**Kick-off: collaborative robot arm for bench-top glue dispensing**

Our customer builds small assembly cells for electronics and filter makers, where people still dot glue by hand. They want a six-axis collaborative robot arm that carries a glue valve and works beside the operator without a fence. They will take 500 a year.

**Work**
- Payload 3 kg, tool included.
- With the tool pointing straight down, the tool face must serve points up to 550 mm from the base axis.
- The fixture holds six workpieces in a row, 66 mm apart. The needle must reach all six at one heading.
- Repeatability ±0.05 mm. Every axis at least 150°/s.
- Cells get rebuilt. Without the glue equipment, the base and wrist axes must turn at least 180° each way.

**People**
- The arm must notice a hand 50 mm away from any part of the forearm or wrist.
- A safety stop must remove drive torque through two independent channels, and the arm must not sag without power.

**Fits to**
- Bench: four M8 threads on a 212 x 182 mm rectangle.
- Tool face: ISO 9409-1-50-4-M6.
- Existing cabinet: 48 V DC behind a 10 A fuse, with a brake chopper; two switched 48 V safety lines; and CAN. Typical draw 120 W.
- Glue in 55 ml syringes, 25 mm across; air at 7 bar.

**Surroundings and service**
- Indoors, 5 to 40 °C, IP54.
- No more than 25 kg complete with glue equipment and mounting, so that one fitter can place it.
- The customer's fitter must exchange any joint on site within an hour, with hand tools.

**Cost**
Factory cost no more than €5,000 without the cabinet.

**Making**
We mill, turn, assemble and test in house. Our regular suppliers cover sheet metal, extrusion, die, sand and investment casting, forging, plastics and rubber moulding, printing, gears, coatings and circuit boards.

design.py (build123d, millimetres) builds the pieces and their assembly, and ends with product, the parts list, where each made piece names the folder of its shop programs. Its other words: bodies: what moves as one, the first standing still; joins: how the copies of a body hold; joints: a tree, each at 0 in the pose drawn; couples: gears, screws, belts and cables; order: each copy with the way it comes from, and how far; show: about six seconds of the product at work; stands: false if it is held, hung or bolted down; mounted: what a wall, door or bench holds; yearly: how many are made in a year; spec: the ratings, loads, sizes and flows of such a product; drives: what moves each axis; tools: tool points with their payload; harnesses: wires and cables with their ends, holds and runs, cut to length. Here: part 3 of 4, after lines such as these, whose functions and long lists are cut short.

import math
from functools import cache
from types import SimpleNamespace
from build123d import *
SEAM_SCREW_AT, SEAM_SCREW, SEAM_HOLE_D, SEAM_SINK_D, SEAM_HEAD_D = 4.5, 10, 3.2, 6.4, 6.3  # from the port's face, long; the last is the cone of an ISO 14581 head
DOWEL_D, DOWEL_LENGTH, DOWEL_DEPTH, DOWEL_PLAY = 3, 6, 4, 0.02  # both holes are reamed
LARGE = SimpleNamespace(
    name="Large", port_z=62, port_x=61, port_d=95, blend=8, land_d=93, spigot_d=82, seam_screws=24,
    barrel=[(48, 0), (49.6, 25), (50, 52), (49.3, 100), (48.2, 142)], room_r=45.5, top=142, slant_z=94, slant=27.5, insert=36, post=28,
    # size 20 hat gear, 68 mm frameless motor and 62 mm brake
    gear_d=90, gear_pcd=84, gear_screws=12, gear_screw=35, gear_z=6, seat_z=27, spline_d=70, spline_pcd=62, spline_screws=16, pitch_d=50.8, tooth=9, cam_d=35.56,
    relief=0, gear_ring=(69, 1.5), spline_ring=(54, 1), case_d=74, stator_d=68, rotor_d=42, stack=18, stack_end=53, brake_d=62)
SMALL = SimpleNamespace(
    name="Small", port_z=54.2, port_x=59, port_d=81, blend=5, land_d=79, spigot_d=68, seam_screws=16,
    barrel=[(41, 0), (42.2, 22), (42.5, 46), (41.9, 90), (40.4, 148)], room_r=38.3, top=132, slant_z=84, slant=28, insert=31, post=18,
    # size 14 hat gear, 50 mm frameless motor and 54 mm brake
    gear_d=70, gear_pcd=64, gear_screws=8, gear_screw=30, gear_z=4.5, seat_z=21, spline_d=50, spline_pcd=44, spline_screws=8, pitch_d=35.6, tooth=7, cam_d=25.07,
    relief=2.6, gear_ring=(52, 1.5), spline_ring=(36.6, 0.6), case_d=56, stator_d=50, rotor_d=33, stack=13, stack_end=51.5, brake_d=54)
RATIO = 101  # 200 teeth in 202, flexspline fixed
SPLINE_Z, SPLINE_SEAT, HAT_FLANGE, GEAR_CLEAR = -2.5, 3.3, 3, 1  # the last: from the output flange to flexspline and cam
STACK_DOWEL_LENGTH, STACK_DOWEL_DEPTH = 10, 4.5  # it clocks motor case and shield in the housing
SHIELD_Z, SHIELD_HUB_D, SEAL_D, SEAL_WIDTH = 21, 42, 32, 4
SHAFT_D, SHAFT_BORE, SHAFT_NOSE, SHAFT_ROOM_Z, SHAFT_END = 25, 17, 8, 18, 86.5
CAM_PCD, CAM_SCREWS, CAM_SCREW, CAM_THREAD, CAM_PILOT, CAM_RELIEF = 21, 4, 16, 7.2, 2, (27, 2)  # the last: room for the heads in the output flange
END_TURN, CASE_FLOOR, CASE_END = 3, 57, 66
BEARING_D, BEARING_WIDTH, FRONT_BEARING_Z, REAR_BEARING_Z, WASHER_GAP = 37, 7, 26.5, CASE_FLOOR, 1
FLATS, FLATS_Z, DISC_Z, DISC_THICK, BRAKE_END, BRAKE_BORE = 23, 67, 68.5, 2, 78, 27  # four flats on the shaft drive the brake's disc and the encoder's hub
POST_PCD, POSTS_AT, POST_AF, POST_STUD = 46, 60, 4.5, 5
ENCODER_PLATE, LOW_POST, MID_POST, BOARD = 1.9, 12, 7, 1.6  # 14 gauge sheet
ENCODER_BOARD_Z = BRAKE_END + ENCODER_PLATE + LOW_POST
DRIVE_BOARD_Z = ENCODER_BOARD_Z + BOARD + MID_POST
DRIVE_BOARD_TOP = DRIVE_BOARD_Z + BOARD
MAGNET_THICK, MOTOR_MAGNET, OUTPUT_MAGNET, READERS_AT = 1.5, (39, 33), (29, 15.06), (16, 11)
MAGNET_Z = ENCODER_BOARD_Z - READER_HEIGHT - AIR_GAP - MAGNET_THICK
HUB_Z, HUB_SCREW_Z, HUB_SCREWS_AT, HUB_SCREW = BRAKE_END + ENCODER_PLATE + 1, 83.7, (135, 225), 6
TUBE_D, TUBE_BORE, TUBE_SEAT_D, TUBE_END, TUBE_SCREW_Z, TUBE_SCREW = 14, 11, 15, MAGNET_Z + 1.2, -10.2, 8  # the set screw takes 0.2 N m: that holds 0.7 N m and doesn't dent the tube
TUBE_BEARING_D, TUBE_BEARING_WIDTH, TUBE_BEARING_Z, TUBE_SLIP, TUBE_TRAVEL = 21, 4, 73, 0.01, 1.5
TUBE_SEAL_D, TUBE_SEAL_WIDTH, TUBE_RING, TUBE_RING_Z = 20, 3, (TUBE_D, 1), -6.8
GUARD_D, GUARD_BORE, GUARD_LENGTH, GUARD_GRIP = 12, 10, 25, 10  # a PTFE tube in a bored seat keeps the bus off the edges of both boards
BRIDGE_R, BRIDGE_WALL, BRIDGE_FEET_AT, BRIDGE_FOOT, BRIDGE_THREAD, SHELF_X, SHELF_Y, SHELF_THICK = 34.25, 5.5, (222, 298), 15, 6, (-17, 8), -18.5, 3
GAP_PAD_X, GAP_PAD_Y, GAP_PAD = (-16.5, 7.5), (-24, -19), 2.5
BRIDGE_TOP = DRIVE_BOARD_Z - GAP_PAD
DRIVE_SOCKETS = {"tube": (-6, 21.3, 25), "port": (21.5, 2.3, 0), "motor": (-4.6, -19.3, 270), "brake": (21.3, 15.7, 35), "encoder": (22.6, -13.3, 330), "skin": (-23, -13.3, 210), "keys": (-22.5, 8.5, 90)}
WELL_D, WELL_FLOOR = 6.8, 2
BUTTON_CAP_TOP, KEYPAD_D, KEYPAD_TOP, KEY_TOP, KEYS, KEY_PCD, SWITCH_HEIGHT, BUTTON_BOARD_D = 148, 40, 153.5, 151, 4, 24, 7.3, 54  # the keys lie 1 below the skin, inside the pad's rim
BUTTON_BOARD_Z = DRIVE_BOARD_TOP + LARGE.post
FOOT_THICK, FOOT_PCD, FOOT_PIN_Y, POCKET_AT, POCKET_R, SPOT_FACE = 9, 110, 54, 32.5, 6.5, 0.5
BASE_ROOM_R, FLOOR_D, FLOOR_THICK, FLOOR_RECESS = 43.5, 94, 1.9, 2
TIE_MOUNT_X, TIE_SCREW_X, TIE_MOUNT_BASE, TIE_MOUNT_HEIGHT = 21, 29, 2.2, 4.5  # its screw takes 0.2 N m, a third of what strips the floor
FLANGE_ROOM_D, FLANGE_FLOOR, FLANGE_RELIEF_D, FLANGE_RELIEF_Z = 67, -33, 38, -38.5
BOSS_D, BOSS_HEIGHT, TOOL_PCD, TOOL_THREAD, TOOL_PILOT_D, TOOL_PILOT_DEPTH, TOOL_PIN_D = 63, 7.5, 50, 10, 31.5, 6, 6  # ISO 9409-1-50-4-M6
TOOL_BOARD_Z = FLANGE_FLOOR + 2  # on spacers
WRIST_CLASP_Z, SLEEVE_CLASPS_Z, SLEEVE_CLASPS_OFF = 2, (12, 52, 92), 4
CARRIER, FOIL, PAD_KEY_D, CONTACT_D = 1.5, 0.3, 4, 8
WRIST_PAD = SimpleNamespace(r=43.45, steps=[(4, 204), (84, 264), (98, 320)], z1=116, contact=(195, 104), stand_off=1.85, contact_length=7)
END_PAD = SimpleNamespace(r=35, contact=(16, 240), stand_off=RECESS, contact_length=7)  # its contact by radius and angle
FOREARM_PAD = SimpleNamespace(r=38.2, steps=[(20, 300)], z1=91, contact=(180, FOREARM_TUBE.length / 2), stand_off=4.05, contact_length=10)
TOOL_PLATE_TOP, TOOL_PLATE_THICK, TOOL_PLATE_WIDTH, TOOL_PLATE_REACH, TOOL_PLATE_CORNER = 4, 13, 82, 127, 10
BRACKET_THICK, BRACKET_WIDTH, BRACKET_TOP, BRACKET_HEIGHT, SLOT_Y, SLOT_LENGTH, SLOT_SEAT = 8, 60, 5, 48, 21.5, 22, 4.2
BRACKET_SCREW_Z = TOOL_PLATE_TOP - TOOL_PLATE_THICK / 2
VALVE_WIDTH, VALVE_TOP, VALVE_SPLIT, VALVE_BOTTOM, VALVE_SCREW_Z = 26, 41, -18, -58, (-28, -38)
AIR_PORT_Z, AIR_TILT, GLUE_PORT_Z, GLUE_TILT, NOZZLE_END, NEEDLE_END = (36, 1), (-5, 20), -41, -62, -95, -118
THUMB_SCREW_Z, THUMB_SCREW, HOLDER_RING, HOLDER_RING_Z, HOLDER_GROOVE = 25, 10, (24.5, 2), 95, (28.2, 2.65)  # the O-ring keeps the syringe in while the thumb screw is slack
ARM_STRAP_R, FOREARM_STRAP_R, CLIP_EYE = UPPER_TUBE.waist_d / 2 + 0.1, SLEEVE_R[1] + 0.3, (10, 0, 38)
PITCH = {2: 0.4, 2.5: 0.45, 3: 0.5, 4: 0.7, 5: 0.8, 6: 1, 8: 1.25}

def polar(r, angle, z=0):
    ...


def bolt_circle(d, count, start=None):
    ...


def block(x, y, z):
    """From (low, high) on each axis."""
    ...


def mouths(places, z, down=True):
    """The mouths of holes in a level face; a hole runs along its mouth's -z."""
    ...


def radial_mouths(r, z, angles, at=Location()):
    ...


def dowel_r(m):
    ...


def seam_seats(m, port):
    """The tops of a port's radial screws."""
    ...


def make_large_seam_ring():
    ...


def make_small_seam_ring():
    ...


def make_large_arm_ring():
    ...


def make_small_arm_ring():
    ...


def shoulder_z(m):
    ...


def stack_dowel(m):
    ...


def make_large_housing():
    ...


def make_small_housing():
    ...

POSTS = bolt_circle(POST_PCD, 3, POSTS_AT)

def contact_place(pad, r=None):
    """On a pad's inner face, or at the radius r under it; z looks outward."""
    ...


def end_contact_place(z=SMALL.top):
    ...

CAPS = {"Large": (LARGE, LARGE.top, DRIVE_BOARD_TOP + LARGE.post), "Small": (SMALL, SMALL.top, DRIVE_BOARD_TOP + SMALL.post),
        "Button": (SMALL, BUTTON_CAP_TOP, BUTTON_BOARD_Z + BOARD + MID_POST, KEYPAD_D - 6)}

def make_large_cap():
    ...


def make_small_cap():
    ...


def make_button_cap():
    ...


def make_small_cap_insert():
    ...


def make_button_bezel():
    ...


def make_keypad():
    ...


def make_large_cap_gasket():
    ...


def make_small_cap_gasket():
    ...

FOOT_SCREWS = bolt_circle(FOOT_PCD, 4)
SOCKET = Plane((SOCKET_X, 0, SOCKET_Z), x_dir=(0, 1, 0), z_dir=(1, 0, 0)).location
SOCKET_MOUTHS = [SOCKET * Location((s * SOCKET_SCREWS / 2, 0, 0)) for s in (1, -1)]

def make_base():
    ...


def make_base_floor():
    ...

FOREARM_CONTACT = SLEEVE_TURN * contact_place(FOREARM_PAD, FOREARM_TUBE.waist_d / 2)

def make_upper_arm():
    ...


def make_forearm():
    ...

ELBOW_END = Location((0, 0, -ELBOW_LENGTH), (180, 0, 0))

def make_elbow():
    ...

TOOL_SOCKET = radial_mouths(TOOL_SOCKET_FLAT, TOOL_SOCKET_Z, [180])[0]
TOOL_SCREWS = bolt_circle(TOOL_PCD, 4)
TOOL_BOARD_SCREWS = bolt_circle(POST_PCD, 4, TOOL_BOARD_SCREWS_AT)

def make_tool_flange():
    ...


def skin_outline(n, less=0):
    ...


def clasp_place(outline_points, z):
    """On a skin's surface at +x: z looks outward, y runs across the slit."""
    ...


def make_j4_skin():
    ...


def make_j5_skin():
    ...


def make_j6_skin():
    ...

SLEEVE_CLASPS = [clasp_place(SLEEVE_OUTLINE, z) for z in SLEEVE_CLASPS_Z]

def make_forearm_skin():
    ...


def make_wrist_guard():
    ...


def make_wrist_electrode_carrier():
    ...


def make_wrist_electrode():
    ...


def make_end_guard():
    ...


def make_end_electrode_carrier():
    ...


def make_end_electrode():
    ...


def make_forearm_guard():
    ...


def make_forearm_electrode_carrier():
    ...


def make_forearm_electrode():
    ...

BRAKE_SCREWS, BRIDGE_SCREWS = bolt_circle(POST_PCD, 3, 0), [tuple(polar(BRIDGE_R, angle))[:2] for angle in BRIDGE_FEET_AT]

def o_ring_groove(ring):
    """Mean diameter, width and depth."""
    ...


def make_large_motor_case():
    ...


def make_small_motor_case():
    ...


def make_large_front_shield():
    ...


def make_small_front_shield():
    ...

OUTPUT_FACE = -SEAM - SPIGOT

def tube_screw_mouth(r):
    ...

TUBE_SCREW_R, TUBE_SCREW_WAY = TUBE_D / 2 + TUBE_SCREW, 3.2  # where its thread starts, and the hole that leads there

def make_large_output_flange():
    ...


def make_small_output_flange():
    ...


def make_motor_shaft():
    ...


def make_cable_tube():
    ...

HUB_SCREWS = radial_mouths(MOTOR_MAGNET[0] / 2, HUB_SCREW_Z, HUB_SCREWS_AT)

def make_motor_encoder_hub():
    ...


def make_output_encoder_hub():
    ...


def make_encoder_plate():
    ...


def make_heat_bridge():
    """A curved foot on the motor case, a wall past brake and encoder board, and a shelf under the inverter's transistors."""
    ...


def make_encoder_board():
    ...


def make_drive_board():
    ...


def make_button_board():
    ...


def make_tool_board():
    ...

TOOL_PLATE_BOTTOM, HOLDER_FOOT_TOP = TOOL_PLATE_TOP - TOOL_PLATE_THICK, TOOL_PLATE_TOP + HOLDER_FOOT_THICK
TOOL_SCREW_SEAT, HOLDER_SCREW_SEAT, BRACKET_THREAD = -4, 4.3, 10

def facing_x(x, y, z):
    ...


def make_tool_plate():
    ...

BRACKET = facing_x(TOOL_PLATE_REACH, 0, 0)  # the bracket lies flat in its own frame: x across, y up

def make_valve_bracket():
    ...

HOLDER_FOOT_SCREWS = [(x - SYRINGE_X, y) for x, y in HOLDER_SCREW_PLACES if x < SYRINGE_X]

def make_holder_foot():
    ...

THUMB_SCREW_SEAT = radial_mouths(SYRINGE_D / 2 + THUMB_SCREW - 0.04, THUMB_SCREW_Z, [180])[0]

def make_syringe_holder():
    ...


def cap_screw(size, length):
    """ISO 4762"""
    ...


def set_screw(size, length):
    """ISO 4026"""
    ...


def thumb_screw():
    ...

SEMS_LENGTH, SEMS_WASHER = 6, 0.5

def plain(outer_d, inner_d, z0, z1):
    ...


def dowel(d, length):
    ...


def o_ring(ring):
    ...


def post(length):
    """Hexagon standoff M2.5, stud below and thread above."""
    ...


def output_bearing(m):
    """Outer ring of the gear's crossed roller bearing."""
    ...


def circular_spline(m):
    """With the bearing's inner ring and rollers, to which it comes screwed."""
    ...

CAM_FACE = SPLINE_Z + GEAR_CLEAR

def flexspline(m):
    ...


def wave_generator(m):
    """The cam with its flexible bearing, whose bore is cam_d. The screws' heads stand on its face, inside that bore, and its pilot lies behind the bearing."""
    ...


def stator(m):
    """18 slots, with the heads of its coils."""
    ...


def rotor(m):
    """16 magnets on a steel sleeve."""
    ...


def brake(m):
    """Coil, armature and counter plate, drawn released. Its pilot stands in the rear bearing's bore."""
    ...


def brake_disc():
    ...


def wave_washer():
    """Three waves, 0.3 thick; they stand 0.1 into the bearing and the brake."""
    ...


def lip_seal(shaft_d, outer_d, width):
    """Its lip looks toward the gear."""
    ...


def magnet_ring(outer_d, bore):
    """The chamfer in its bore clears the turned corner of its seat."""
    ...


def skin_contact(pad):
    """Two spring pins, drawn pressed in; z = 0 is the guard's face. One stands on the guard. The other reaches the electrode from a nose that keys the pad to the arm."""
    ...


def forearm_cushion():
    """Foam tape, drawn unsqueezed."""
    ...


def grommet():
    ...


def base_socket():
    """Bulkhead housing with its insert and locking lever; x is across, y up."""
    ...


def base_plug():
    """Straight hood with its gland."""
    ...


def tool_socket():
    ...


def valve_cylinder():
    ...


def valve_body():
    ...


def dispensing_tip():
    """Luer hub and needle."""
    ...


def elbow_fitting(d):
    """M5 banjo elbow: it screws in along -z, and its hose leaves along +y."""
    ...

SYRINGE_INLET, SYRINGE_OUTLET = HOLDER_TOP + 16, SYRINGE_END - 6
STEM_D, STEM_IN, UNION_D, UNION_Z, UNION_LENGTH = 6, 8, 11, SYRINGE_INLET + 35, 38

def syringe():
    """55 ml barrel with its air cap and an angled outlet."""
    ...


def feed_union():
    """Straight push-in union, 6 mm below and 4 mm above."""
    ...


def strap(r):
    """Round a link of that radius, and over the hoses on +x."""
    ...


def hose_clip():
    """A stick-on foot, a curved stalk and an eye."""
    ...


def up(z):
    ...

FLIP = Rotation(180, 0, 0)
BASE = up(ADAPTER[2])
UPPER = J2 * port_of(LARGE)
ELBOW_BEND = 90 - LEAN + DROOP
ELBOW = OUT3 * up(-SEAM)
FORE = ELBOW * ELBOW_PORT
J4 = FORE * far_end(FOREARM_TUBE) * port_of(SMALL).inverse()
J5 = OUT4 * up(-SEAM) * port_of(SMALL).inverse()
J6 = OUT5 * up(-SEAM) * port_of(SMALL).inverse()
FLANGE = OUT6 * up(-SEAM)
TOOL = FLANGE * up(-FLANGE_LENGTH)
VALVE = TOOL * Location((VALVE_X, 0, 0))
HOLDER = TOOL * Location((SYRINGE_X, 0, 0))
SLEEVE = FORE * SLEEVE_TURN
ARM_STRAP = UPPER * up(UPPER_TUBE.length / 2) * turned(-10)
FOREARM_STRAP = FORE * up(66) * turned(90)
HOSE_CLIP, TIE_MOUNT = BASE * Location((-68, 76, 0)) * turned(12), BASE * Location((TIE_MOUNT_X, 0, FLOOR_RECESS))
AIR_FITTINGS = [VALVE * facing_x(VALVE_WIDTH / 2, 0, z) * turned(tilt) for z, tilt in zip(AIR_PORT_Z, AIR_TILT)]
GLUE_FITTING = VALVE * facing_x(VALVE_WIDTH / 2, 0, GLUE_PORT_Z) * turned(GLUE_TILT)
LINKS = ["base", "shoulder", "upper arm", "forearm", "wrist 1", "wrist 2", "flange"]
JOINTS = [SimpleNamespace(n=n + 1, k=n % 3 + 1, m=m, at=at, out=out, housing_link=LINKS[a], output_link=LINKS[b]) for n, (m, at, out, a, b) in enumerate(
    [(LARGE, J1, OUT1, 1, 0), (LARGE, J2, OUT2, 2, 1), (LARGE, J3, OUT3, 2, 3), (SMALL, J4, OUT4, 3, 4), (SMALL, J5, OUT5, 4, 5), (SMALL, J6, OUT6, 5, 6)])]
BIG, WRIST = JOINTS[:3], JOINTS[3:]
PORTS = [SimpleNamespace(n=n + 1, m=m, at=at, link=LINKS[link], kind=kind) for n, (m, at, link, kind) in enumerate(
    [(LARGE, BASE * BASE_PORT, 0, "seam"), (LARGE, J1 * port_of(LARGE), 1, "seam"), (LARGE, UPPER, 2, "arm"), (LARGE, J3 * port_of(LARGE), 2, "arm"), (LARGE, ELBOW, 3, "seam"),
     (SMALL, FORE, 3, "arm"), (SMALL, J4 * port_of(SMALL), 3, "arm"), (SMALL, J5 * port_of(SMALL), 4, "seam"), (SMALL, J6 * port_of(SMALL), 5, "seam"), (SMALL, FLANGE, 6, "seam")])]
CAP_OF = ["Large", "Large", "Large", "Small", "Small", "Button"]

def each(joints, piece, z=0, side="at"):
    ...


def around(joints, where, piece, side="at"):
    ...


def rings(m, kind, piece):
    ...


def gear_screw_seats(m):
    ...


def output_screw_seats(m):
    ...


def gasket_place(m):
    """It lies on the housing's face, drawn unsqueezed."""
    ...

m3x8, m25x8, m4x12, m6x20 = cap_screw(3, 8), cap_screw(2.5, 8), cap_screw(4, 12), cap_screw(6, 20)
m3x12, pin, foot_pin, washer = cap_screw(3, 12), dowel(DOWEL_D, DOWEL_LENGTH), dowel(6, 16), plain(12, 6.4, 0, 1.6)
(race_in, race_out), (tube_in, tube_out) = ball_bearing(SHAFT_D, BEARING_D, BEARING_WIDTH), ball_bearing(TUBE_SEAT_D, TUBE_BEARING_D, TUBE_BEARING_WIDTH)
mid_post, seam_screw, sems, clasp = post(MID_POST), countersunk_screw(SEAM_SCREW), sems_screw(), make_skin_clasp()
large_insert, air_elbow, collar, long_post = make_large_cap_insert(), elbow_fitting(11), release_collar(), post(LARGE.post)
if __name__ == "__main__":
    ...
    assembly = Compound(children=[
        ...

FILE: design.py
        BASE * Location((TIE_SCREW_X, 0, FLOOR_RECESS + TIE_MOUNT_BASE)) * cap_screw(3, 4),  # Tie mount screw-1
        BASE * make_base(),  # Base-1
        BASE * up(FLOOR_RECESS - FLOOR_THICK) * make_base_floor(),  # Base floor-1
        *[BASE * place * washer for place in mouths(FOOT_SCREWS, FOOT_THICK)],  # Foot washer
        *[BASE * place * m6x20 for place in mouths(FOOT_SCREWS, FOOT_THICK + 1.6)],  # Foot screw
        BASE * SOCKET * base_socket(),  # Base socket-1
        *[BASE * place * up(3) * m3x8 for place in SOCKET_MOUTHS],  # Socket screw
        BASE * SOCKET * base_plug(),  # Base plug-1
        UPPER * make_upper_arm(),  # Upper arm-1
        ELBOW * make_elbow(),  # Elbow-1
        FORE * make_forearm(),  # Forearm-1
        FLANGE * make_tool_flange(),  # Tool flange-1
        *[p.at * Location((dowel_r(p.m), 0, -DOWEL_DEPTH)) * pin for p in PORTS],  # Seam dowel
        *[seat * seam_screw for p in PORTS for seat in seam_seats(p.m, p.at)],  # Seam screw
        *rings(LARGE, "seam", make_large_seam_ring()),  # Large seam ring
        *rings(LARGE, "arm", make_large_arm_ring()),  # Large arm ring
        *rings(SMALL, "seam", make_small_seam_ring()),  # Small seam ring
        *rings(SMALL, "arm", make_small_arm_ring()),  # Small arm ring

        *each(BIG, make_large_housing()),  # Large housing
        *each(BIG, make_large_motor_case()),  # Large motor case
        *each(BIG, stator(LARGE)),  # Large stator
        *each(BIG, rotor(LARGE)),  # Large rotor
        *each(BIG, make_large_front_shield()),  # Large front shield
        *each(BIG, o_ring(LARGE.gear_ring), LARGE.seat_z + o_ring_groove(LARGE.gear_ring)[2] / 2),  # Large gear O-ring
        *each(BIG, flexspline(LARGE)),  # Large flexspline
        *each(BIG, output_bearing(LARGE)),  # Large crossed roller ring
        *each(BIG, circular_spline(LARGE), side="out"),  # Large circular spline
        *each(BIG, wave_generator(LARGE)),  # Large wave generator
        *around(BIG, gear_screw_seats(LARGE), cap_screw(3, LARGE.gear_screw)),  # Large gear screw
        *each(BIG, make_large_output_flange(), side="out"),  # Large output flange
        *each(BIG, o_ring(LARGE.spline_ring), SPLINE_Z - o_ring_groove(LARGE.spline_ring)[2] / 2),  # Large output O-ring
        *around(BIG, output_screw_seats(LARGE), m3x12, "out"),  # Large output screw
        *each(BIG, brake(LARGE)),  # Large brake
        *each(BIG, brake_disc()),  # Large brake disc
        *each(BIG, make_heat_bridge()),  # Heat bridge
        *around(BIG, mouths(BRIDGE_SCREWS, CASE_END + BRIDGE_FOOT), cap_screw(3, 20)),  # Heat bridge screw
        *each(BIG, block(GAP_PAD_X, GAP_PAD_Y, (0, GAP_PAD)), BRIDGE_TOP),  # Gap pad
        *around(BIG, mouths(POSTS, DRIVE_BOARD_TOP), long_post),  # Large cap post
        *around(BIG, [gasket_place(LARGE)], make_large_cap_gasket()),  # Large cap gasket
        *each(BIG, make_large_cap()),  # Large cap
        *each(BIG, large_insert, LARGE.top),  # Large cap insert
        ELBOW * ELBOW_END * large_insert,  # Large cap insert-4

        *each(WRIST, make_small_housing()),  # Small housing
        *each(WRIST, make_small_motor_case()),  # Small motor case
        *each(WRIST, stator(SMALL)),  # Small stator
        *each(WRIST, rotor(SMALL)),  # Small rotor
        *each(WRIST, make_small_front_shield()),  # Small front shield
        *each(WRIST, o_ring(SMALL.gear_ring), SMALL.seat_z + o_ring_groove(SMALL.gear_ring)[2] / 2),  # Small gear O-ring
        *each(WRIST, flexspline(SMALL)),  # Small flexspline
        *each(WRIST, output_bearing(SMALL)),  # Small crossed roller ring
        *each(WRIST, circular_spline(SMALL), side="out"),  # Small circular spline
        *each(WRIST, wave_generator(SMALL)),  # Small wave generator
        *around(WRIST, gear_screw_seats(SMALL), cap_screw(3, SMALL.gear_screw)),  # Small gear screw
        *each(WRIST, make_small_output_flange(), side="out"),  # Small output flange
        *each(WRIST, o_ring(SMALL.spline_ring), SPLINE_Z - o_ring_groove(SMALL.spline_ring)[2] / 2),  # Small output O-ring
        *around(WRIST, output_screw_seats(SMALL), m3x12, "out"),  # Small output screw
        *each(WRIST, brake(SMALL)),  # Small brake
        *each(WRIST, brake_disc()),  # Small brake disc
        *around(WRIST[:2], mouths(POSTS, DRIVE_BOARD_TOP), post(SMALL.post)),  # Small cap post
        *around(WRIST, [gasket_place(SMALL)], make_small_cap_gasket()),  # Small cap gasket
        *each(WRIST[:2], make_small_cap()),  # Small cap
        *each(WRIST[:2], make_small_cap_insert(), SMALL.top),  # Small cap insert

        *[j.at * Location((*stack_dowel(j.m)[0], shoulder_z(j.m) + STACK_DOWEL_DEPTH - STACK_DOWEL_LENGTH)) * dowel(DOWEL_D, STACK_DOWEL_LENGTH) for j in JOINTS],  # Stack dowel
        *each(JOINTS, make_motor_shaft()),  # Motor shaft
        *each(JOINTS, race_in, FRONT_BEARING_Z),  # Front bearing inner ring
        *each(JOINTS, race_out, FRONT_BEARING_Z),  # Front bearing outer ring
        *each(JOINTS, race_in, REAR_BEARING_Z),  # Rear bearing inner ring
        *each(JOINTS, race_out, REAR_BEARING_Z),  # Rear bearing outer ring
        *each(JOINTS, wave_washer(), REAR_BEARING_Z + BEARING_WIDTH),  # Wave washer
        *each(JOINTS, lip_seal(SHAFT_D, SEAL_D, SEAL_WIDTH), SHIELD_Z),  # Shaft seal
        *each(JOINTS, lip_seal(TUBE_D, TUBE_SEAL_D, TUBE_SEAL_WIDTH), SHAFT_ROOM_Z),  # Tube seal
        *each(JOINTS, o_ring(TUBE_RING), TUBE_RING_Z, "out"),  # Tube O-ring
        *around(JOINTS, mouths(bolt_circle(CAM_PCD, CAM_SCREWS), CAM_FACE, down=False), cap_screw(2, CAM_SCREW)),  # Cam screw
        *each(JOINTS, make_cable_tube(), side="out"),  # Cable tube
        *around(JOINTS, [tube_screw_mouth(TUBE_SCREW_R)], set_screw(3, TUBE_SCREW), "out"),  # Tube set screw
        *around(JOINTS, [up(OUTPUT_FACE) * FLIP], grommet(), "out"),  # Grommet
        *each(JOINTS, plain(GUARD_D, GUARD_BORE, 0, GUARD_LENGTH), TUBE_END - GUARD_GRIP, "out"),  # Cable guard
        *each(JOINTS, make_encoder_plate(), BRAKE_END),  # Encoder plate
        *around(JOINTS, mouths(BRAKE_SCREWS, BRAKE_END + ENCODER_PLATE), cap_screw(2.5, 20)),  # Brake screw
        *each(JOINTS, make_motor_encoder_hub()),  # Motor encoder hub
        *around(JOINTS, radial_mouths(FLATS / 2 + HUB_SCREW, HUB_SCREW_Z, HUB_SCREWS_AT), set_screw(3, HUB_SCREW)),  # Hub set screw
        *each(JOINTS, magnet_ring(*MOTOR_MAGNET), MAGNET_Z),  # Motor encoder ring
        *each(JOINTS, tube_in, TUBE_BEARING_Z),  # Tube bearing inner ring
        *each(JOINTS, tube_out, TUBE_BEARING_Z),  # Tube bearing outer ring
        *each(JOINTS, make_output_encoder_hub(), side="out"),  # Output encoder hub
        *each(JOINTS, magnet_ring(*OUTPUT_MAGNET), MAGNET_Z, "out"),  # Output encoder ring
        *around(JOINTS, mouths(POSTS, BRAKE_END + ENCODER_PLATE), post(LOW_POST)),  # Encoder post

        *each(JOINTS, make_encoder_board(), ENCODER_BOARD_Z),  # Encoder board
        *around(JOINTS, mouths(POSTS, ENCODER_BOARD_Z + BOARD), mid_post),  # Board post
        *each(JOINTS, make_drive_board(), DRIVE_BOARD_Z),  # Drive board
        *[j.at * place * sems for j, kind in zip(JOINTS, CAP_OF) for place in mouths(POSTS, CAPS[kind][2] + WELL_FLOOR)],  # Cap screw

        *[J6 * place * long_post for place in mouths(POSTS, DRIVE_BOARD_TOP)],  # Large cap post
        J6 * up(BUTTON_BOARD_Z) * make_button_board(),  # Button board-1
        *[J6 * place * mid_post for place in mouths(POSTS, BUTTON_BOARD_Z + BOARD)],  # Board post
        J6 * make_button_cap(),  # Button cap-1
        J6 * make_keypad(),  # Keypad-1
        J6 * up(BUTTON_CAP_TOP) * make_button_bezel(),  # Button bezel-1
        *around([SimpleNamespace(at=FLANGE)], mouths(TOOL_BOARD_SCREWS, 0), plain(5, 2.7, FLANGE_FLOOR, TOOL_BOARD_Z)),  # Tool board spacer
        FLANGE * up(TOOL_BOARD_Z) * make_tool_board(),  # Tool board-1
        *[FLANGE * place * m25x8 for place in mouths(TOOL_BOARD_SCREWS, TOOL_BOARD_Z + BOARD)],  # Tool board screw
        FLANGE * TOOL_SOCKET * tool_socket(),  # Tool socket-1

        *around(WRIST, [contact_place(WRIST_PAD)], skin_contact(WRIST_PAD)),  # Wrist skin contact
        *each(WRIST, make_wrist_guard()),  # Wrist guard
        *each(WRIST, make_wrist_electrode_carrier()),  # Wrist electrode carrier
        *each(WRIST, make_wrist_electrode()),  # Wrist electrode
        *around(WRIST[:2], [end_contact_place()], skin_contact(END_PAD)),  # End skin contact
        *each(WRIST[:2], make_end_guard(), SMALL.top),  # End guard
        *each(WRIST[:2], make_end_electrode_carrier(), SMALL.top + FOIL),  # End electrode carrier
        *each(WRIST[:2], make_end_electrode(), SMALL.top + FOIL + CARRIER),  # End electrode
        J4 * make_j4_skin(),  # J4 skin-1
        J5 * make_j5_skin(),  # J5 skin-1
        J6 * make_j6_skin(),  # J6 skin-1
        *[j.at * clasp_place(skin_outline(j.n), WRIST_CLASP_Z) * clasp for j in WRIST],  # Skin clasp
        SLEEVE * contact_place(FOREARM_PAD) * skin_contact(FOREARM_PAD),  # Forearm skin contact-1
        FORE * forearm_cushion(),  # Forearm cushion-1
        SLEEVE * make_forearm_guard(),  # Forearm guard-1
        SLEEVE * make_forearm_electrode_carrier(),  # Forearm electrode carrier-1
        SLEEVE * make_forearm_electrode(),  # Forearm electrode-1
        SLEEVE * make_forearm_skin(),  # Forearm skin-1
        *[SLEEVE * place * clasp for place in SLEEVE_CLASPS],  # Skin clasp

        TOOL * make_tool_plate(),  # Tool plate-1
        TOOL * Location((TOOL_PCD / 2, 0, -8)) * dowel(TOOL_PIN_D, 14),  # Tool dowel-1
        *around([SimpleNamespace(at=TOOL)], mouths(TOOL_SCREWS, TOOL_SCREW_SEAT, down=False), cap_screw(6, 12)),  # Tool screw
        TOOL * BRACKET * make_valve_bracket(),  # Valve bracket-1
        *[TOOL * facing_x(TOOL_PLATE_REACH + BRACKET_THICK - SLOT_SEAT, s * SLOT_Y, BRACKET_SCREW_Z) * m4x12 for s in (1, -1)],  # Bracket screw
        VALVE * valve_body(),  # Valve body-1
        VALVE * valve_cylinder(),  # Valve cylinder-1
        *around([SimpleNamespace(at=TOOL)], [facing_x(TOOL_PLATE_REACH + SLOT_SEAT, 0, z) * FLIP for z in VALVE_SCREW_Z], cap_screw(4, 10)),  # Valve screw
        VALVE * dispensing_tip(),  # Dispensing tip-1
        *[place * air_elbow for place in AIR_FITTINGS],  # Air elbow
        *[place * collar for place in AIR_FITTINGS],  # Air elbow collar
        GLUE_FITTING * elbow_fitting(12),  # Glue elbow-1
        HOLDER * up(TOOL_PLATE_TOP) * make_holder_foot(),  # Holder foot-1
        *[HOLDER * place * m4x12 for place in mouths(HOLDER_FOOT_SCREWS, HOLDER_FOOT_TOP - HOLDER_SCREW_SEAT)],  # Holder screw
        HOLDER * make_syringe_holder(),  # Syringe holder-1
        HOLDER * syringe(),  # Syringe-1
        HOLDER * plain(STEM_D, 4, SYRINGE_INLET - STEM_IN, UNION_Z + STEM_IN),  # Feed stem-1
        HOLDER * feed_union(),  # Feed union-1
        HOLDER * up(HOLDER_RING_Z) * o_ring(HOLDER_RING),  # Holder O-ring-1
        HOLDER * THUMB_SCREW_SEAT * thumb_screw(),  # Syringe thumb screw-1
        ARM_STRAP * strap(ARM_STRAP_R),  # Arm strap-1
        FOREARM_STRAP * strap(FOREARM_STRAP_R),  # Forearm strap-1
        HOSE_CLIP * hose_clip(),  # Hose clip-1
    ])


# ================================================================ the product
def spot(frame, x=0, y=0, z=0):
    return [round(v, 2) for v in (frame * Location((x, y, z))).position]


def way(frame, x=0, y=0, z=0):
    return [round(v, 5) for v in ((frame * Location((x, y, z))).position - frame.position).normalized()]


def numbers(name, first, count):
    return [f"{name}-{first + k}" for k in range(count)]


def parts_of(j):
    """The copies of one joint, by short names."""
    own = lambda name, count=1: numbers(f"{j.m.name} {name}", (j.k - 1) * count + 1, count)
    shared = lambda name, count=1: numbers(name, (j.n - 1) * count + 1, count)
    large = lambda name, count=1: shared(name, count) if j.m is LARGE else []
    return SimpleNamespace(
        housing=own("housing"), case=own("motor case"), stator=own("stator"), rotor=own("rotor"), shield=own("front shield"), gear_ring=own("gear O-ring"), flexspline=own("flexspline"),
        roller_ring=own("crossed roller ring"), spline=own("circular spline"), cam=own("wave generator"), gear_screws=own("gear screw", j.m.gear_screws), flange=own("output flange"),
        output_ring=own("output O-ring"), output_screws=own("output screw", j.m.spline_screws), brake=own("brake"), disc=own("brake disc"), plate=shared("Encoder plate"), gasket=own("cap gasket"),
        shaft=shared("Motor shaft"), front_in=shared("Front bearing inner ring"), front_out=shared("Front bearing outer ring"), rear_in=shared("Rear bearing inner ring"),
        rear_out=shared("Rear bearing outer ring"), washer=shared("Wave washer"), seal=shared("Shaft seal"), cam_screws=shared("Cam screw", CAM_SCREWS), tube=shared("Cable tube"),
        tube_seal=shared("Tube seal"), tube_ring=shared("Tube O-ring"), grommet=shared("Grommet"), guard=shared("Cable guard"), tube_screw=shared("Tube set screw"), hub_screws=shared("Hub set screw", 2), dowel=shared("Stack dowel"),
        bridge=large("Heat bridge"), bridge_screws=large("Heat bridge screw", 2), gap_pad=large("Gap pad"),
        brake_screws=shared("Brake screw", 3), motor_hub=shared("Motor encoder hub"), motor_magnet=shared("Motor encoder ring"),
        tube_in=shared("Tube bearing inner ring"), tube_out=shared("Tube bearing outer ring"), output_hub=shared("Output encoder hub"), output_magnet=shared("Output encoder ring"),
        low_posts=shared("Encoder post", 3), encoder=shared("Encoder board"), mid_posts=shared("Board post", 3), drive=shared("Drive board"), cap_screws=shared("Cap screw", 3),
        cap_posts=numbers("Large cap post", 10, 3) if j.n == 6 else own("cap post", 3), cap=["Button cap-1"] if j.n == 6 else own("cap"), insert=["Button bezel-1"] if j.n == 6 else own("cap insert"))


def seam_of(p):
    """The dowel, screws and ring of a port."""
    before = PORTS[:p.n - 1]
    ring = f"{p.m.name} {p.kind} ring-{sum(q.m is p.m and q.kind == p.kind for q in before) + 1}"
    return SimpleNamespace(dowel=f"Seam dowel-{p.n}", screws=numbers("Seam screw", sum(q.m.seam_screws for q in before) + 1, p.m.seam_screws), ring=ring)


def made(name, material, finish, **more):
    return {name: {"folder": name.lower().replace(" ", "_"), "material": material, "finish": finish, **more}}


def bought(name, what, finish, material, grams, **more):
    return {name: {"bought": what, "finish": finish, "material": material, "grams": grams, **more}}


def thread(male, size, mouth, depth, pitch=None):
    return {"male": male, "d": size, "pitch": pitch or PITCH[size], "from": spot(mouth), "to": spot(mouth, z=-depth)}


def bearing_pieces(name, size, grams):
    return {k: v for ring in ("inner", "outer") for k, v in bought(f"{name} bearing {ring} ring", f"ball bearing {size}", "steel", "bearing steel 100Cr6", grams / 2).items()}


def post_piece(name, length):
    return bought(name, f"hexagon standoff M2.5 x {length}, male-female", "brass", "brass C360", round(0.13 * length, 1), threads=[thread(True, 2.5, Location(), POST_STUD), thread(False, 2.5, up(length), POST_STUD + 0.5)])


SILVER, WHITE, SKIN, BLUE, ALLOY, CASTING = "#b4b8bf paint", "#eef0f3 paint", "#f2f3f5 plastic", "#1c3fa8 plastic", "aluminium 6061-T6", "aluminium A356"
pieces = {
    **made("Adapter plate", ALLOY, "aluminium"), **made("Base", CASTING, SILVER), **made("Base floor", "aluminium 5052-H32", "aluminium"), **made("Upper arm", CASTING, SILVER), **made("Elbow", CASTING, WHITE), **made("Forearm", CASTING, WHITE),
    **made("Tool flange", ALLOY, "aluminium"), **made("Motor shaft", "alloy steel 42CrMo4", "steel"), **made("Cable tube", ALLOY, "aluminium"),
    **made("Motor encoder hub", ALLOY, "aluminium"), **made("Output encoder hub", ALLOY, "aluminium"), **made("Encoder plate", "steel DC01", "zinc steel"), **made("Heat bridge", ALLOY, "aluminium"),
    **made("Encoder board", "FR4", "green plastic"), **made("Drive board", "FR4", "green plastic"), **made("Button board", "FR4", "green plastic"), **made("Tool board", "FR4", "green plastic"),
    **made("Button cap", "ABS", "#eef0f3 plastic"), **made("Button bezel", "ABS", "#eef0f3 plastic"), **made("Keypad", "silicone", "#4a4d52 plastic"),
    **made("J4 skin", "silicone", SKIN), **made("J5 skin", "silicone", SKIN), **made("J6 skin", "silicone", SKIN), **made("Forearm skin", "silicone", SKIN),
    **{k: v for link in ("Wrist", "End", "Forearm") for k, v in made(f"{link} electrode carrier", "foam", "white plastic", flexible=True).items()},
    **{k: v for link in ("Wrist", "End", "Forearm") for layer in ("guard", "electrode") for k, v in made(f"{link} {layer}", "aluminium 1050-H14", "nickel", flexible=True).items()},
    **made("Skin clasp", "acetal (POM)", SKIN),
    **made("Tool plate", ALLOY, "aluminium"), **made("Valve bracket", ALLOY, "aluminium"), **made("Holder foot", ALLOY, "aluminium"), **made("Syringe holder", ALLOY, "black paint"),
    **{name: {"bought": what} for name, what in {
        "Foot dowel": "ISO2338 6x16", "Foot washer": "ISO7089 M6", "Foot screw": "ISO4762 M6x20", "Socket screw": "ISO4762 M3x8", "Seam dowel": f"ISO2338 {DOWEL_D}x{DOWEL_LENGTH}",
        "Stack dowel": f"ISO2338 {DOWEL_D}x{STACK_DOWEL_LENGTH}", "Hub set screw": f"ISO4026 M3x{HUB_SCREW}", "Tube set screw": f"ISO4026 M3x{TUBE_SCREW}", "Heat bridge screw": "ISO4762 M3x20", "Tie mount screw": "ISO4762 M3x4",
        "Tube O-ring": "ORING {}x{}".format(*TUBE_RING), "Cam screw": f"ISO4762 M2x{CAM_SCREW}", "Brake screw": "ISO4762 M2.5x20", "Tool board screw": "ISO4762 M2.5x8", "Tool dowel": "ISO2338 6x14",
        "Tool screw": "ISO4762 M6x12", "Bracket screw": "ISO4762 M4x12", "Valve screw": "ISO4762 M4x10", "Holder screw": "ISO4762 M4x12", "Holder O-ring": "ORING {}x{}".format(*HOLDER_RING)}.items()},
    **bought("Syringe thumb screw", f"knurled thumb screw M4 x {THUMB_SCREW}", "black plastic", "PA6", 0.8, threads=[thread(True, 4, Location(), THUMB_SCREW)]),
    **bought("Seam screw", f"countersunk screw ISO 14581 M3 x {SEAM_SCREW}, 10.9", "blackened steel", "bolt steel 23MnB4", 0.6, threads=[thread(True, 3, up(-1.65), SEAM_SCREW - 1.65)]),
    **bought("Cap screw", f"pan head screw M2.5 x {SEMS_LENGTH} with captive washer", "zinc steel", "bolt steel 23MnB4", 0.5, threads=[thread(True, 2.5, Location(), SEMS_LENGTH - SEMS_WASHER)]),
    **bearing_pieces("Front", "6805-2RS, 25 x 37 x 7", 22), **bearing_pieces("Rear", "6805-2RS, 25 x 37 x 7", 22), **bearing_pieces("Tube", "6702-2RS, 15 x 21 x 4", 3.4),
    **bought("Wave washer", "wave washer 31 x 36.6 x 0.3, free height 2.5", "blackened steel", "spring steel", 0.7, flexible=True),
    **bought("Shaft seal", "radial shaft seal 25 x 32 x 4", "black rubber", "rubber NBR", 2), **bought("Tube seal", "radial shaft seal 14 x 20 x 3", "black rubber", "rubber NBR", 1),
    **bought("Grommet", "edge grommet for an 11 mm bore", "black rubber", "rubber EPDM", 0.4),
    **bought("Cable guard", "PTFE tube 12 x 10, 25 long", "white plastic", "PTFE", 1.9), **bought("Gap pad", "thermal gap pad 24 x 5 x 2.5, 6 W/mK", "#8fa3c4 plastic", "silicone", 0.9),
    **bought("Wrist skin contact", "sealed two-pole spring contact for an 8 mm hole, 1.5 mm of travel, with U.FL socket", "black plastic", "PBT-GF30", 0.8),
    **bought("End skin contact", "sealed two-pole spring contact for an 8 mm hole, tall collar, 1.5 mm of travel, with U.FL socket", "black plastic", "PBT-GF30", 0.9),
    **bought("Forearm skin contact", "sealed two-pole spring contact for an 8 mm hole, 1.5 mm of travel, with screened lead", "black plastic", "PBT-GF30", 1.2),
    **bought("Forearm cushion", "foam tape 12 x 5, 235 long", "#8d9096 plastic", "foam", 1.5),
    **bought("Motor encoder ring", "magnetic encoder ring 39 x 33 x 1.5, one track of 44 pole pairs", "dark grey plastic", "ferrite", 3), **bought("Output encoder ring", "magnetic encoder ring 29 x 15 x 1.5, nonius tracks of 32 and 31 pole pairs", "dark grey plastic", "ferrite", 3),
    **post_piece("Encoder post", LOW_POST), **post_piece("Board post", MID_POST), **bought("Tool board spacer", "nylon spacer 5 x 2.7 x 2", "white plastic", "PA6", 0.03),
    **bought("Base socket", "heavy-duty bulkhead socket size 3A with lever, 8 poles, 10 A", "#9a9ea3 paint", "zinc", 45), **bought("Base plug", "heavy-duty straight hood plug size 3A with gland", "#9a9ea3 paint", "zinc", 65),
    **bought("Tool socket", "M8 panel socket, 8 poles, 1.5 A, with leads", "chrome", "brass C360", 6, threads=[thread(True, 8, Location(), 7, 1)]),
    **bought("Valve cylinder", "pneumatic needle dispensing valve, 7 bar, M5 ports", "#c9741c paint", ALLOY, 95,
             threads=[thread(True, 16, up(VALVE_SPLIT), 5, 1), *(thread(False, 5, facing_x(VALVE_WIDTH / 2, 0, z), 6) for z in AIR_PORT_Z)]),
    **bought("Valve body", "pneumatic needle dispensing valve, 7 bar, M5 ports", "stainless steel", "stainless steel 303", 190,
             threads=[thread(False, 16, up(VALVE_SPLIT), 6, 1), thread(False, 5, facing_x(VALVE_WIDTH / 2, 0, GLUE_PORT_Z), 6), *(thread(False, 4, facing_x(-VALVE_WIDTH / 2, 0, z) * FLIP, 7) for z in VALVE_SCREW_Z)]),
    **bought("Dispensing tip", "Luer dispensing tip, 18 gauge", "#58b4e8 plastic", "PP", 0.4),
    **bought("Air elbow", "push-in banjo elbow M5 for 4 mm hose", "black plastic", "PBT-GF30", 8, threads=[thread(True, 5, Location(), 4)]),
    **bought("Air elbow collar", "push-in banjo elbow M5 for 4 mm hose", "#2f7fe0 plastic", "acetal (POM)", 0.4),
    **bought("Glue elbow", "banjo elbow M5 for 6 mm tube", "white plastic", "PP", 3, threads=[thread(True, 5, Location(), 4)]),
    **bought("Syringe", "55 ml glue syringe with air cap", "white plastic", "PP", 80),
    **bought("Feed stem", "push-in stem 6 x 55", "black plastic", "acetal (POM)", 1.2), **bought("Feed union", "straight push-in union, 6 to 4 mm", "white plastic", "PBT-GF30", 4),
    **bought("Tie mount", "cable tie mount for an M3 screw", "white plastic", "PA6", 0.4), **bought("Hose clip", "stick-on standoff clip for 9 mm bundles", "white plastic", "PA6", 2),
    **bought("Arm strap", "hook-and-loop strap 20 x 330", "#9b9fa6 plastic", "fabric", 5), **bought("Forearm strap", "hook-and-loop strap 20 x 360", "#9b9fa6 plastic", "fabric", 5),
}
for m, paint, size, gear_grams, motor, motor_grams, holds, brake_grams in (
        (LARGE, SILVER, 20, (95, 275, 330, 110), "68 x 18, 48 V, 0.85 N m at 6.5 A, peak 1.42 N m at 11 A, 4200 rpm", (290, 100), 1.0, 200),
        (SMALL, WHITE, 14, (55, 165, 145, 45), "50 x 13, 48 V, 0.2 N m at 1.8 A, peak 0.52 N m at 4.7 A, 5000 rpm", (125, 35), 0.3, 145)):
    gear = f"strain wave reducer size {size}, hat type with crossed roller bearing, 100:1"
    for name, material, finish in (("housing", CASTING, paint), ("motor case", ALLOY, "aluminium"), ("front shield", ALLOY, "aluminium"), ("output flange", "aluminium 7075-T6", "aluminium"),
                                   ("cap", "ABS", "#eef0f3 plastic"), ("cap insert", "ABS", "#eef0f3 plastic"), ("cap gasket", "foam", "#8d9096 plastic"),
                                   ("seam ring", "rubber NBR", BLUE), ("arm ring", "silicone", BLUE)):
        pieces |= made(f"{m.name} {name}", material, finish)
    for name, grams in zip(("flexspline", "crossed roller ring", "circular spline", "wave generator"), gear_grams):
        pieces |= bought(f"{m.name} {name}", gear, "steel", "alloy steel 42CrMo4", grams)
    pieces[f"{m.name} circular spline"]["threads"] = [thread(False, 3, mouth, 6.5) for mouth in mouths(bolt_circle(m.spline_pcd, m.spline_screws), SPLINE_Z, down=False)]
    pieces |= bought(f"{m.name} stator", f"frameless servo motor with Hall switches and thermistor, {motor}", "copper", "electrical steel M270-35A", motor_grams[0])
    pieces |= bought(f"{m.name} rotor", f"frameless servo motor with Hall switches and thermistor, {motor}", "steel", "steel C45", motor_grams[1])
    pieces |= bought(f"{m.name} brake", f"spring-applied brake {m.brake_d} mm, {holds} N m, 48 V 6 W", "blackened steel", "steel C45", brake_grams)
    pieces |= bought(f"{m.name} brake disc", f"spring-applied brake {m.brake_d} mm, {holds} N m, 48 V 6 W", "#5a4a3a plastic", "phenolic laminate", 6)
    pieces |= post_piece(f"{m.name} cap post", m.post)
    pieces |= {f"{m.name} gear screw": {"bought": f"ISO4762 M3x{m.gear_screw}"}, f"{m.name} output screw": {"bought": "ISO4762 M3x12"},
               f"{m.name} gear O-ring": {"bought": "ORING {}x{}".format(*m.gear_ring)}, f"{m.name} output O-ring": {"bought": "ORING {}x{}".format(*m.spline_ring)}}

# ---------------------------------------------------------------- bodies, joints and drives
TOOL_COPIES = ["Tool plate-1", "Tool dowel-1", *numbers("Tool screw", 1, 4), "Valve bracket-1", *numbers("Bracket screw", 1, 2), "Valve body-1", "Valve cylinder-1", *numbers("Valve screw", 1, 2),
               "Dispensing tip-1", *numbers("Air elbow", 1, 2), *numbers("Air elbow collar", 1, 2), "Glue elbow-1", "Holder foot-1", *numbers("Holder screw", 1, 2), "Syringe holder-1", "Syringe-1", "Syringe thumb screw-1",
               "Holder O-ring-1", "Feed stem-1", "Feed union-1"]
PADS = {(link, k): [f"{link} {layer}-{k}" for layer in ("guard", "electrode carrier", "electrode")] for link, count in (("Wrist", 3), ("End", 2), ("Forearm", 1)) for k in range(1, count + 1)}
SKINS = [[*PADS[link, k], f"{skin} skin-1"] for link, k, skin in (("Wrist", 1, "J4"), ("Wrist", 2, "J5"), ("Wrist", 3, "J6"), ("Forearm", 1, "Forearm"))]
CLASPS = [["Skin clasp-1"], ["Skin clasp-2"], ["Skin clasp-3"], numbers("Skin clasp", 4, len(SLEEVE_CLASPS))]
bodies = {
    "base": ["Adapter plate-1", "Base-1"], "shoulder": [], "upper arm": ["Upper arm-1", "Arm strap-1"],
    "forearm": ["Elbow-1", "Large cap insert-4", "Forearm-1", "Forearm skin contact-1", "Forearm cushion-1", "Forearm strap-1", *SKINS[3], *CLASPS[3], *SKINS[0], *CLASPS[0], "Wrist skin contact-1",
                *PADS["End", 1], "End skin contact-1"],
    "wrist 1": [*SKINS[1], *CLASPS[1], "Wrist skin contact-2", *PADS["End", 2], "End skin contact-2"],
    "wrist 2": [*SKINS[2], *CLASPS[2], "Wrist skin contact-3", "Button board-1", *numbers("Board post", 19, 3), "Keypad-1"],
    "flange": ["Tool flange-1", "Tool board-1", *numbers("Tool board spacer", 1, 4), *numbers("Tool board screw", 1, 4), "Tool socket-1", *TOOL_COPIES]}
# Every screw is set with thread locker.
joins = [
    *([f"Foot dowel-{k}", "Adapter plate-1", "press"] for k in (1, 2)), ["Tool dowel-1", "Tool plate-1", "press"], ["Dispensing tip-1", "Valve body-1", "press"],
    ["Base floor-1", "Base-1", "glue"], ["Hose clip-1", "Adapter plate-1", "glue"], ["Syringe holder-1", "Holder foot-1", "glue"],
    ["Large cap insert-4", "Elbow-1", "glue"],  # like all inserts on adhesive film, which peels off for service
    *([f"Wrist skin contact-{k}", owner, "press"] for k, owner in enumerate(("Small cap-1", "Small cap-2", "Button cap-1"), 1)), ["Forearm skin contact-1", "Forearm-1", "press"], ["Forearm cushion-1", "Forearm-1", "glue"],
    ["Base plug-1", "Base socket-1", "press"],  # the socket's lever locks it
    ["Feed stem-1", "Syringe-1", "press"], ["Feed union-1", "Feed stem-1", "press"],  # push-in collets grip the stem
    ["Arm strap-1", "Upper arm-1", "tie"], ["Forearm strap-1", "Forearm skin-1", "tie"]]
for layers, clasps, gripped in zip(SKINS, CLASPS, ("Small cap-1", "Small cap-2", "Button cap-1", "Forearm-1")):
    joins += [[inner, outer, "glue"] for inner, outer in zip(layers, layers[1:])]  # with silicone adhesive
    joins += [[layers[-1], gripped, "press"], *([clasp, layers[-1], "snap"] for clasp in clasps)]
for k in (1, 2):
    layers = [*PADS["End", k], SKINS[k - 1][-1]]
    joins += [[f"End skin contact-{k}", f"Small cap-{k}", "press"], *([inner, outer, "glue"] for inner, outer in zip(layers, layers[1:]))]
PORT_OWNERS = ["Base-1", "Large housing-1", "Large housing-2", "Large housing-3", "Elbow-1", "Elbow-1", "Small housing-1", "Small housing-2", "Small housing-3", "Tool flange-1"]
for p, owner in zip(PORTS, PORT_OWNERS):
    s = seam_of(p)
    bodies[p.link] += [s.dowel, *s.screws, s.ring]
    joins += [[s.dowel, owner, "press"], [s.ring, owner, "press"]]

# The gears limit the drives: rated is their permissible mean torque, peak their repeatable peak; the motors give both at 75% (large) and 70% (small) efficiency.
# The 3 kg of payload include the tool. With them and the skins, J2 holds 63.7 N m at the working radius of 620 mm. At utmost stretch (64.6 N m),
# or with 3 kg besides the tool (73 N m), it is over its rating and under its peak: for short times only. The next gear size doesn't fit the housing.
# A brake gives its joint 101 (wrist 30) N m, which holds that load and stays under the gear's peak.
RATINGS = {"Large": {"rated": 64, "peak": 107}, "Small": {"rated": 14, "peak": 36}}
# The joints' ranges are the bare arm's. The glue valve brings its own limits, which the controller keeps in jogging and hand guiding too:
# inside them the hoses keep slack and the syringe stays clear of the wrist, and the needle reaches all six workpieces at one heading.
TOOL_LIMITS = {"J1": [-30, 75], "J2": [-15, 35], "J4": [-30, 10], "J5": [-10, 20], "J6": [-75, 45]}
joints, rotor_joints, couples, drives = [], [], [], []
for j in JOINTS:
    c, name, spinning = parts_of(j), f"J{j.n}", f"J{j.n} rotor"
    bodies[j.housing_link] += (c.housing + c.case + c.stator + c.shield + c.gear_ring + c.flexspline + c.roller_ring + c.gear_screws + c.front_out + c.rear_out + c.washer + c.seal + c.brake + c.plate
                               + c.brake_screws + c.low_posts + c.encoder + c.mid_posts + c.drive + c.cap_posts + c.gasket + c.cap + c.cap_screws + c.insert + c.dowel + c.bridge + c.bridge_screws + c.gap_pad)
    bodies[j.output_link] += c.spline + c.flange + c.output_ring + c.output_screws + c.tube + c.tube_ring + c.tube_screw + c.grommet + c.guard + c.tube_in + c.output_hub + c.output_magnet
    bodies[spinning] = c.shaft + c.rotor + c.cam + c.cam_screws + c.front_in + c.rear_in + c.disc + c.motor_hub + c.hub_screws + c.motor_magnet + c.tube_out + c.tube_seal
    joins += [[*a, *b, how] for a, b, how in (
        (c.stator, c.case, "glue"), (c.rotor, c.shaft, "glue"), (c.front_in, c.shaft, "press"), (c.rear_in, c.shaft, "press"), (c.front_out, c.shield, "glue"), (c.seal, c.shield, "press"),
        (c.tube_out, c.shaft, "press"), (c.tube_seal, c.shaft, "press"), (c.dowel, c.housing, "press"), (c.grommet, c.tube, "press"), (c.guard, c.tube, "press"), (c.motor_magnet, c.motor_hub, "glue"),
        (c.output_hub, c.tube, "glue"), (c.output_magnet, c.output_hub, "glue"), (c.insert, c.cap, "glue"), (c.gasket, c.housing, "glue"))]
    joins += [[pad, bridge, "glue"] for pad, bridge in zip(c.gap_pad, c.bridge)]  # by its tacky side
    axis = {"type": "hinge", "at": spot(j.at), "axis": way(j.at, z=1)}
    joints.append({"name": name, "on": LINKS[j.n - 1], "moves": LINKS[j.n], **axis, "range": [ELBOW_BEND - 155, ELBOW_BEND + 155] if j.n == 3 else [-360, 360]})
    rotor_joints.append({"name": spinning, "on": j.housing_link, "moves": spinning, **axis})
    couples.append({"follows": spinning, "drive": name, "ratio": RATIO if j.output_link == LINKS[j.n] else -RATIO, "between": c.cam + (c.spline if j.output_link == LINKS[j.n] else c.flexspline), "unit": True})
    drives.append({"joint": name, "by": c.stator + c.rotor, "brake": True, **RATINGS[j.m.name], "speed": 180 if j.n <= 2 else 223})


# ---------------------------------------------------------------- order of assembly
def put(copies, frame=None, z=1, travel=40):
    """A step that brings copies in along the z axis of a frame."""
    return {"put": list(copies), **({"from": way(frame, z=z), "travel": travel} if frame else {})}


def stretched(copy):
    """Skins, straps and O-rings are opened or bent to go on. A ring is slipped on before its seam is joined and then rolled over the screws"""
    return {"put": [copy], "in_place": "opened"}


def joint_steps(j):
    """A joint is built and run in on the bench: motor and gear go in at its nose; wave washer, brake, encoders, cable tube and boards at its back.
    The gear screws are tightened last and crosswise while the motor turns slowly, so that the gear centres itself on its cam within the pilot's play."""
    c, name = parts_of(j), f"J{j.n}"
    front, back = (lambda copies, travel=40: put(copies, j.at, -1, travel)), (lambda copies, travel=60: put(copies, j.at, 1, travel))
    bridge = [back(c.bridge), back(c.bridge_screws), back(c.gap_pad)] if c.bridge else []
    return [
        {"group": f"{name} shaft", "steps": [put(c.shaft), back(c.tube_seal, 75), back(c.tube_in + c.tube_out, 20), back(c.rotor), front(c.front_in + c.front_out)]},
        {"group": f"{name} motor", "steps": [put(c.case), front(c.stator), front([f"@{name} shaft"], 75), back(c.rear_in + c.rear_out, 35)]},
        {"group": f"{name} shield", "steps": [put(c.shield), front(c.seal, 15), front(c.gear_ring, 15)]},
        {"group": f"{name} output", "steps": [put(c.flange), stretched(*c.tube_ring), back(c.output_ring, 10)]},
        {"group": f"{name} hub", "steps": [put(c.motor_hub), back(c.motor_magnet, 10)]},
        {"group": f"{name} tube", "steps": [put(c.tube), back(c.output_hub, 15), back(c.output_magnet, 10), back(c.guard, 15)]},
        {"group": name, "steps": [
            put(c.housing), front(c.dowel), front([f"@{name} motor"], 100), front([f"@{name} shield"], 45), front(c.flexspline + c.roller_ring + c.spline),
            front(c.cam, 20), front(c.cam_screws, 20), front(c.gear_screws, 50), front([f"@{name} output"], 20), front(c.output_screws, 20), back(c.washer), back(c.brake + c.disc), back(c.plate), back(c.brake_screws, 70),
            back(c.low_posts), back([f"@{name} hub"]), *(put([screw], j.at * mouth, 1, 10) for screw, mouth in zip(c.hub_screws, HUB_SCREWS)),
            back([f"@{name} tube"], 130), put(c.tube_screw, j.out * tube_screw_mouth(0), 1, 40), front(c.grommet, 10), back(c.encoder), back(c.mid_posts), *bridge, back(c.drive), back(c.cap_posts)]}]


def seam_steps(p, newcomer, from_outside):
    """The dowel, the piece that is joined on, the radial screws and the ring over them."""
    s = seam_of(p)
    pin = [put([s.dowel], p.at, 1, 10)]
    if from_outside:
        first = [*pin, put([newcomer], p.at, 1, 30)]
    else:
        first = [{"group": f"{newcomer.strip('@')} with dowel", "steps": [put([newcomer]), *pin]}, put([f"@{newcomer.strip('@')} with dowel"], p.at, -1, 30)]
    return [*first, *(put([screw], seat, 1, 15) for screw, seat in zip(s.screws, seam_seats(p.m, p.at))), stretched(s.ring)]


def cap_steps(j):
    c = parts_of(j)
    buttons = [put(["Button board-1"], j.at), put(numbers("Board post", 19, 3), j.at)] if j.n == 6 else []
    keypad = [put(["Keypad-1"], j.at)] if j.n == 6 else []
    cap, with_contact = [put(c.cap, j.at, 1, 90)], f"J{j.n} cap"
    if j.m is SMALL:
        end = [] if j.n == 6 else [put([f"End skin contact-{j.k}"], j.at, 1, 10)]
        cap = [{"group": with_contact, "steps": [put(c.cap), put([f"Wrist skin contact-{j.k}"], j.at * contact_place(WRIST_PAD), 1, 10), *end]}, put([f"@{with_contact}"], j.at, 1, 90)]
    return [*buttons, put(c.gasket, j.at, 1, 90), *cap, put(c.cap_screws, j.at, 1, 20), *keypad, put(c.insert, j.at, 1, 15)]


order = [step for j in JOINTS for step in joint_steps(j)]
order += [{"group": "flange", "steps": [put(["Tool flange-1"]), put(numbers("Tool board spacer", 1, 4), FLANGE), put(["Tool board-1"], FLANGE), put(numbers("Tool board screw", 1, 4), FLANGE), put(["Tool socket-1"], FLANGE * TOOL_SOCKET, 1, 15)]},
          {"group": "base", "steps": [put(["Base-1"]), put(["Base floor-1"], BASE, -1, 10), put(["Tie mount-1"], BASE, 1, 80), put(["Tie mount screw-1"], BASE, 1, 80)]},
          {"group": "forearm", "steps": [put(["Forearm-1"]), put(["Forearm skin contact-1"], FORE * FOREARM_CONTACT, 1, 15), stretched("Forearm cushion-1")]},
          put(["Adapter plate-1"]), put(numbers("Foot dowel", 1, 2), BASE), put(["@base"], BASE), put(numbers("Foot washer", 1, 4), BASE, 1, 70), put(numbers("Foot screw", 1, 4), BASE, 1, 90),
          put(["Base socket-1"], SOCKET), put(numbers("Socket screw", 1, 2), SOCKET)]
for p, newcomer, from_outside in zip(PORTS, ["@J1", "@J2", "Upper arm-1", "@J3", "Elbow-1", "@forearm", "@J4", "@J5", "@J6", "@flange"], [1, 1, 1, 0, 0, 1, 0, 0, 0, 0]):
    order += seam_steps(p, newcomer, from_outside)
order += [step for j in JOINTS for step in cap_steps(j)] + [put(["Large cap insert-4"], ELBOW * ELBOW_END, 1, 15)]
# each pad is bonded into its skin beforehand, and goes on with it
order += [put([copy], j.at, 1, 10) for j in WRIST[:2] for copy in PADS["End", j.k]] + [stretched(copy) for layers in SKINS for copy in layers]
order += [put(clasps, j.at * clasp_place(skin_outline(j.n), WRIST_CLASP_Z), 1, 8) for j, clasps in zip(WRIST, CLASPS)] + [put(CLASPS[3], SLEEVE * SLEEVE_CLASPS[0], 1, 8)]
order += [
    {"group": "valve", "steps": [put(["Valve body-1", "Valve cylinder-1"]), *(put([f"Air elbow-{k + 1}", f"Air elbow collar-{k + 1}"], place, 1, 10) for k, place in enumerate(AIR_FITTINGS)),
                                 put(["Glue elbow-1"], GLUE_FITTING, 1, 10), put(["Dispensing tip-1"], TOOL, -1, 15), put(["Valve bracket-1"], TOOL * BRACKET, -1, 15), put(numbers("Valve screw", 1, 2), TOOL * BRACKET, -1, 20)]},
    {"group": "tool", "steps": [put(["Tool plate-1"]), put(["Tool dowel-1"], TOOL, 1, 20), put(["Holder foot-1"], TOOL), put(numbers("Holder screw", 1, 2), TOOL, 1, 20), put(["Syringe holder-1"], TOOL), stretched("Holder O-ring-1"),
                                put(["@valve"], TOOL * BRACKET), put(numbers("Bracket screw", 1, 2), TOOL * BRACKET, 1, 20), put(["Syringe-1"], TOOL, 1, 180), put(["Syringe thumb screw-1"], HOLDER * THUMB_SCREW_SEAT, 1, 12)]},
    put(["@tool"], TOOL, -1, 130), put(numbers("Tool screw", 1, 4), TOOL, -1, 20), put(["Feed stem-1"], TOOL, 1, 15), put(["Feed union-1"], TOOL, 1, 15),
    stretched("Arm strap-1"), stretched("Forearm strap-1"), put(["Hose clip-1"], BASE, 1, 10), put(["Base plug-1"], SOCKET)]

# ---------------------------------------------------------------- wiring
# Supply and signals. The cabinet is left out. It gives 48 V, safely isolated from the mains, behind a 10 A fuse, and plans moves to stay within 480 W.
# Its brake chopper (52 V) lies on the arm's side of that fuse, and is never switched off. The socket's shell earths the base through its two screws.
# A stop ramps the axes down under power (category 1). Then two contacts of the safety relay open: STO_48V, from which alone the gate drivers are fed,
# and BRAKE_48V, which alone feeds the brakes and opens the buffers in the PWM lines. Neither line can be fed back from the motors, and either one takes the torque
# from every motor and closes every brake, whatever the processors do. Each board reports both channels, and the cabinet drops each in turn before it starts the arm.
# The logic stays on, so the encoders go on counting. Each joint's whole turns are kept in its encoder board's EEPROM and in the cabinet; without power the brakes hold it.
#   48 V, 2.5 A usual, 10 A at most without end, on two wires and contacts a pole: base socket > Bus 1 to 7, from drive board to drive board through the hollow shafts, with the CAN pair > tool board
#   STO_48V and BRAKE_48V, each fused at 1 A: Bus 1 to 6 > on each drive board 12 V for the gate drivers; and the PWM buffer's enable and the brake's fuse
#   on each drive board, from 48 V: 5 V 1 A for the encoders, 3.3 V 0.6 A for controller, CAN, skin and keys
#   motors J1 to J3 (6.5 A, peak 11 A for 2 s) and J4 to J6 (1.8 A, peak 4.7 A): the board's three 100 V half bridges > its socket J3 > "Motor n"
#   brakes (48 V, 0.125 A): the board's fused switch Q8 > J4 > "Brake n";  motor and output encoders (5 V, 0.11 A): SPI > J5 > "Encoder n"
#   Hall switches and thermistor of each stator: the encoder board's converter > its J2 > "Stator n"
#   skin pads: the three LC inputs > J6 > "Skin n", whose screens ground the guards;  teach keys and status lamps: I2C of the sixth board > J7 > "Keys"
#   tool socket (24 V 1 A, two inputs, two outputs, RS485): tool board > J2 > "Tool"
#   air, 7 bar: from the dispensing controller, which is left out > "Air" > both sides of the valve's piston, and the syringe > "Glue" > valve
BUS = [("+48V", "red"), ("GND", "black"), ("CANH", "yellow"), ("STO_48V", "orange"), ("+48V", "red"), ("GND", "black"), ("CANL", "green"), ("BRAKE_48V", "brown")]
BUS_AMPS = (10, 10, 8, 4, 3, 2, 1)  # of Bus 1 to 7
ENCODER_CORES = [("+5V", "red"), ("GND", "black"), ("SCK", "yellow"), ("MISO", "green"), ("MOSI", "blue"), ("CS_MOTOR", "white"), ("CS_OUTPUT", "grey"), ("CS_STATOR", "violet")]
STATOR_CORES = [("+5V", "red"), ("GND", "black"), ("HALL_U", "yellow"), ("HALL_V", "green"), ("HALL_W", "blue"), ("COIL_HEAT", "white")]
KEY_CORES = [("+3V3", "red"), ("GND", "black"), ("SCL", "yellow"), ("SDA", "green")]
TOOL_CORES = [("RS485_A", "white"), ("RS485_B", "brown"), ("IN2", "green"), ("IN1", "yellow"), ("TOOL_24V", "grey"), ("OUT2", "pink"), ("OUT1", "blue"), ("GND", "red")]
BUNDLE_R, PAIR_D = 2.4, 1.25


def led(frame, *points):
    return [spot(frame, *p) for p in points]


def around_axis(frame, *points):
    """Points given as radius, angle and height."""
    return [spot(frame, *polar(*p)) for p in points]


def socket_of(j, name, **more):
    ref, looks = f"J{list(DRIVE_SOCKETS).index(name) + 1}", DRIVE_SOCKETS[name][2]
    return {"board": parts_of(j).drive[0], "ref": ref, "out": way(j.at, z=1) if name == "keys" else way(j.at, *polar(1, looks)), **more}


def radial_lead(copy, frame, r, angle, z, by="lead", out=1, **more):
    return {"on": copy, "by": by, "at": spot(frame, *polar(r, angle, z)), "out": way(frame, *polar(out, angle)), "row": way(frame, *polar(1, angle + 90)), **more}


def straight(cores, a, b, size):
    return [[net, f"{a}.{k}", f"{b}.{k}", f"{size} {colour}", 0.3] for k, (net, colour) in enumerate(cores, 1)]
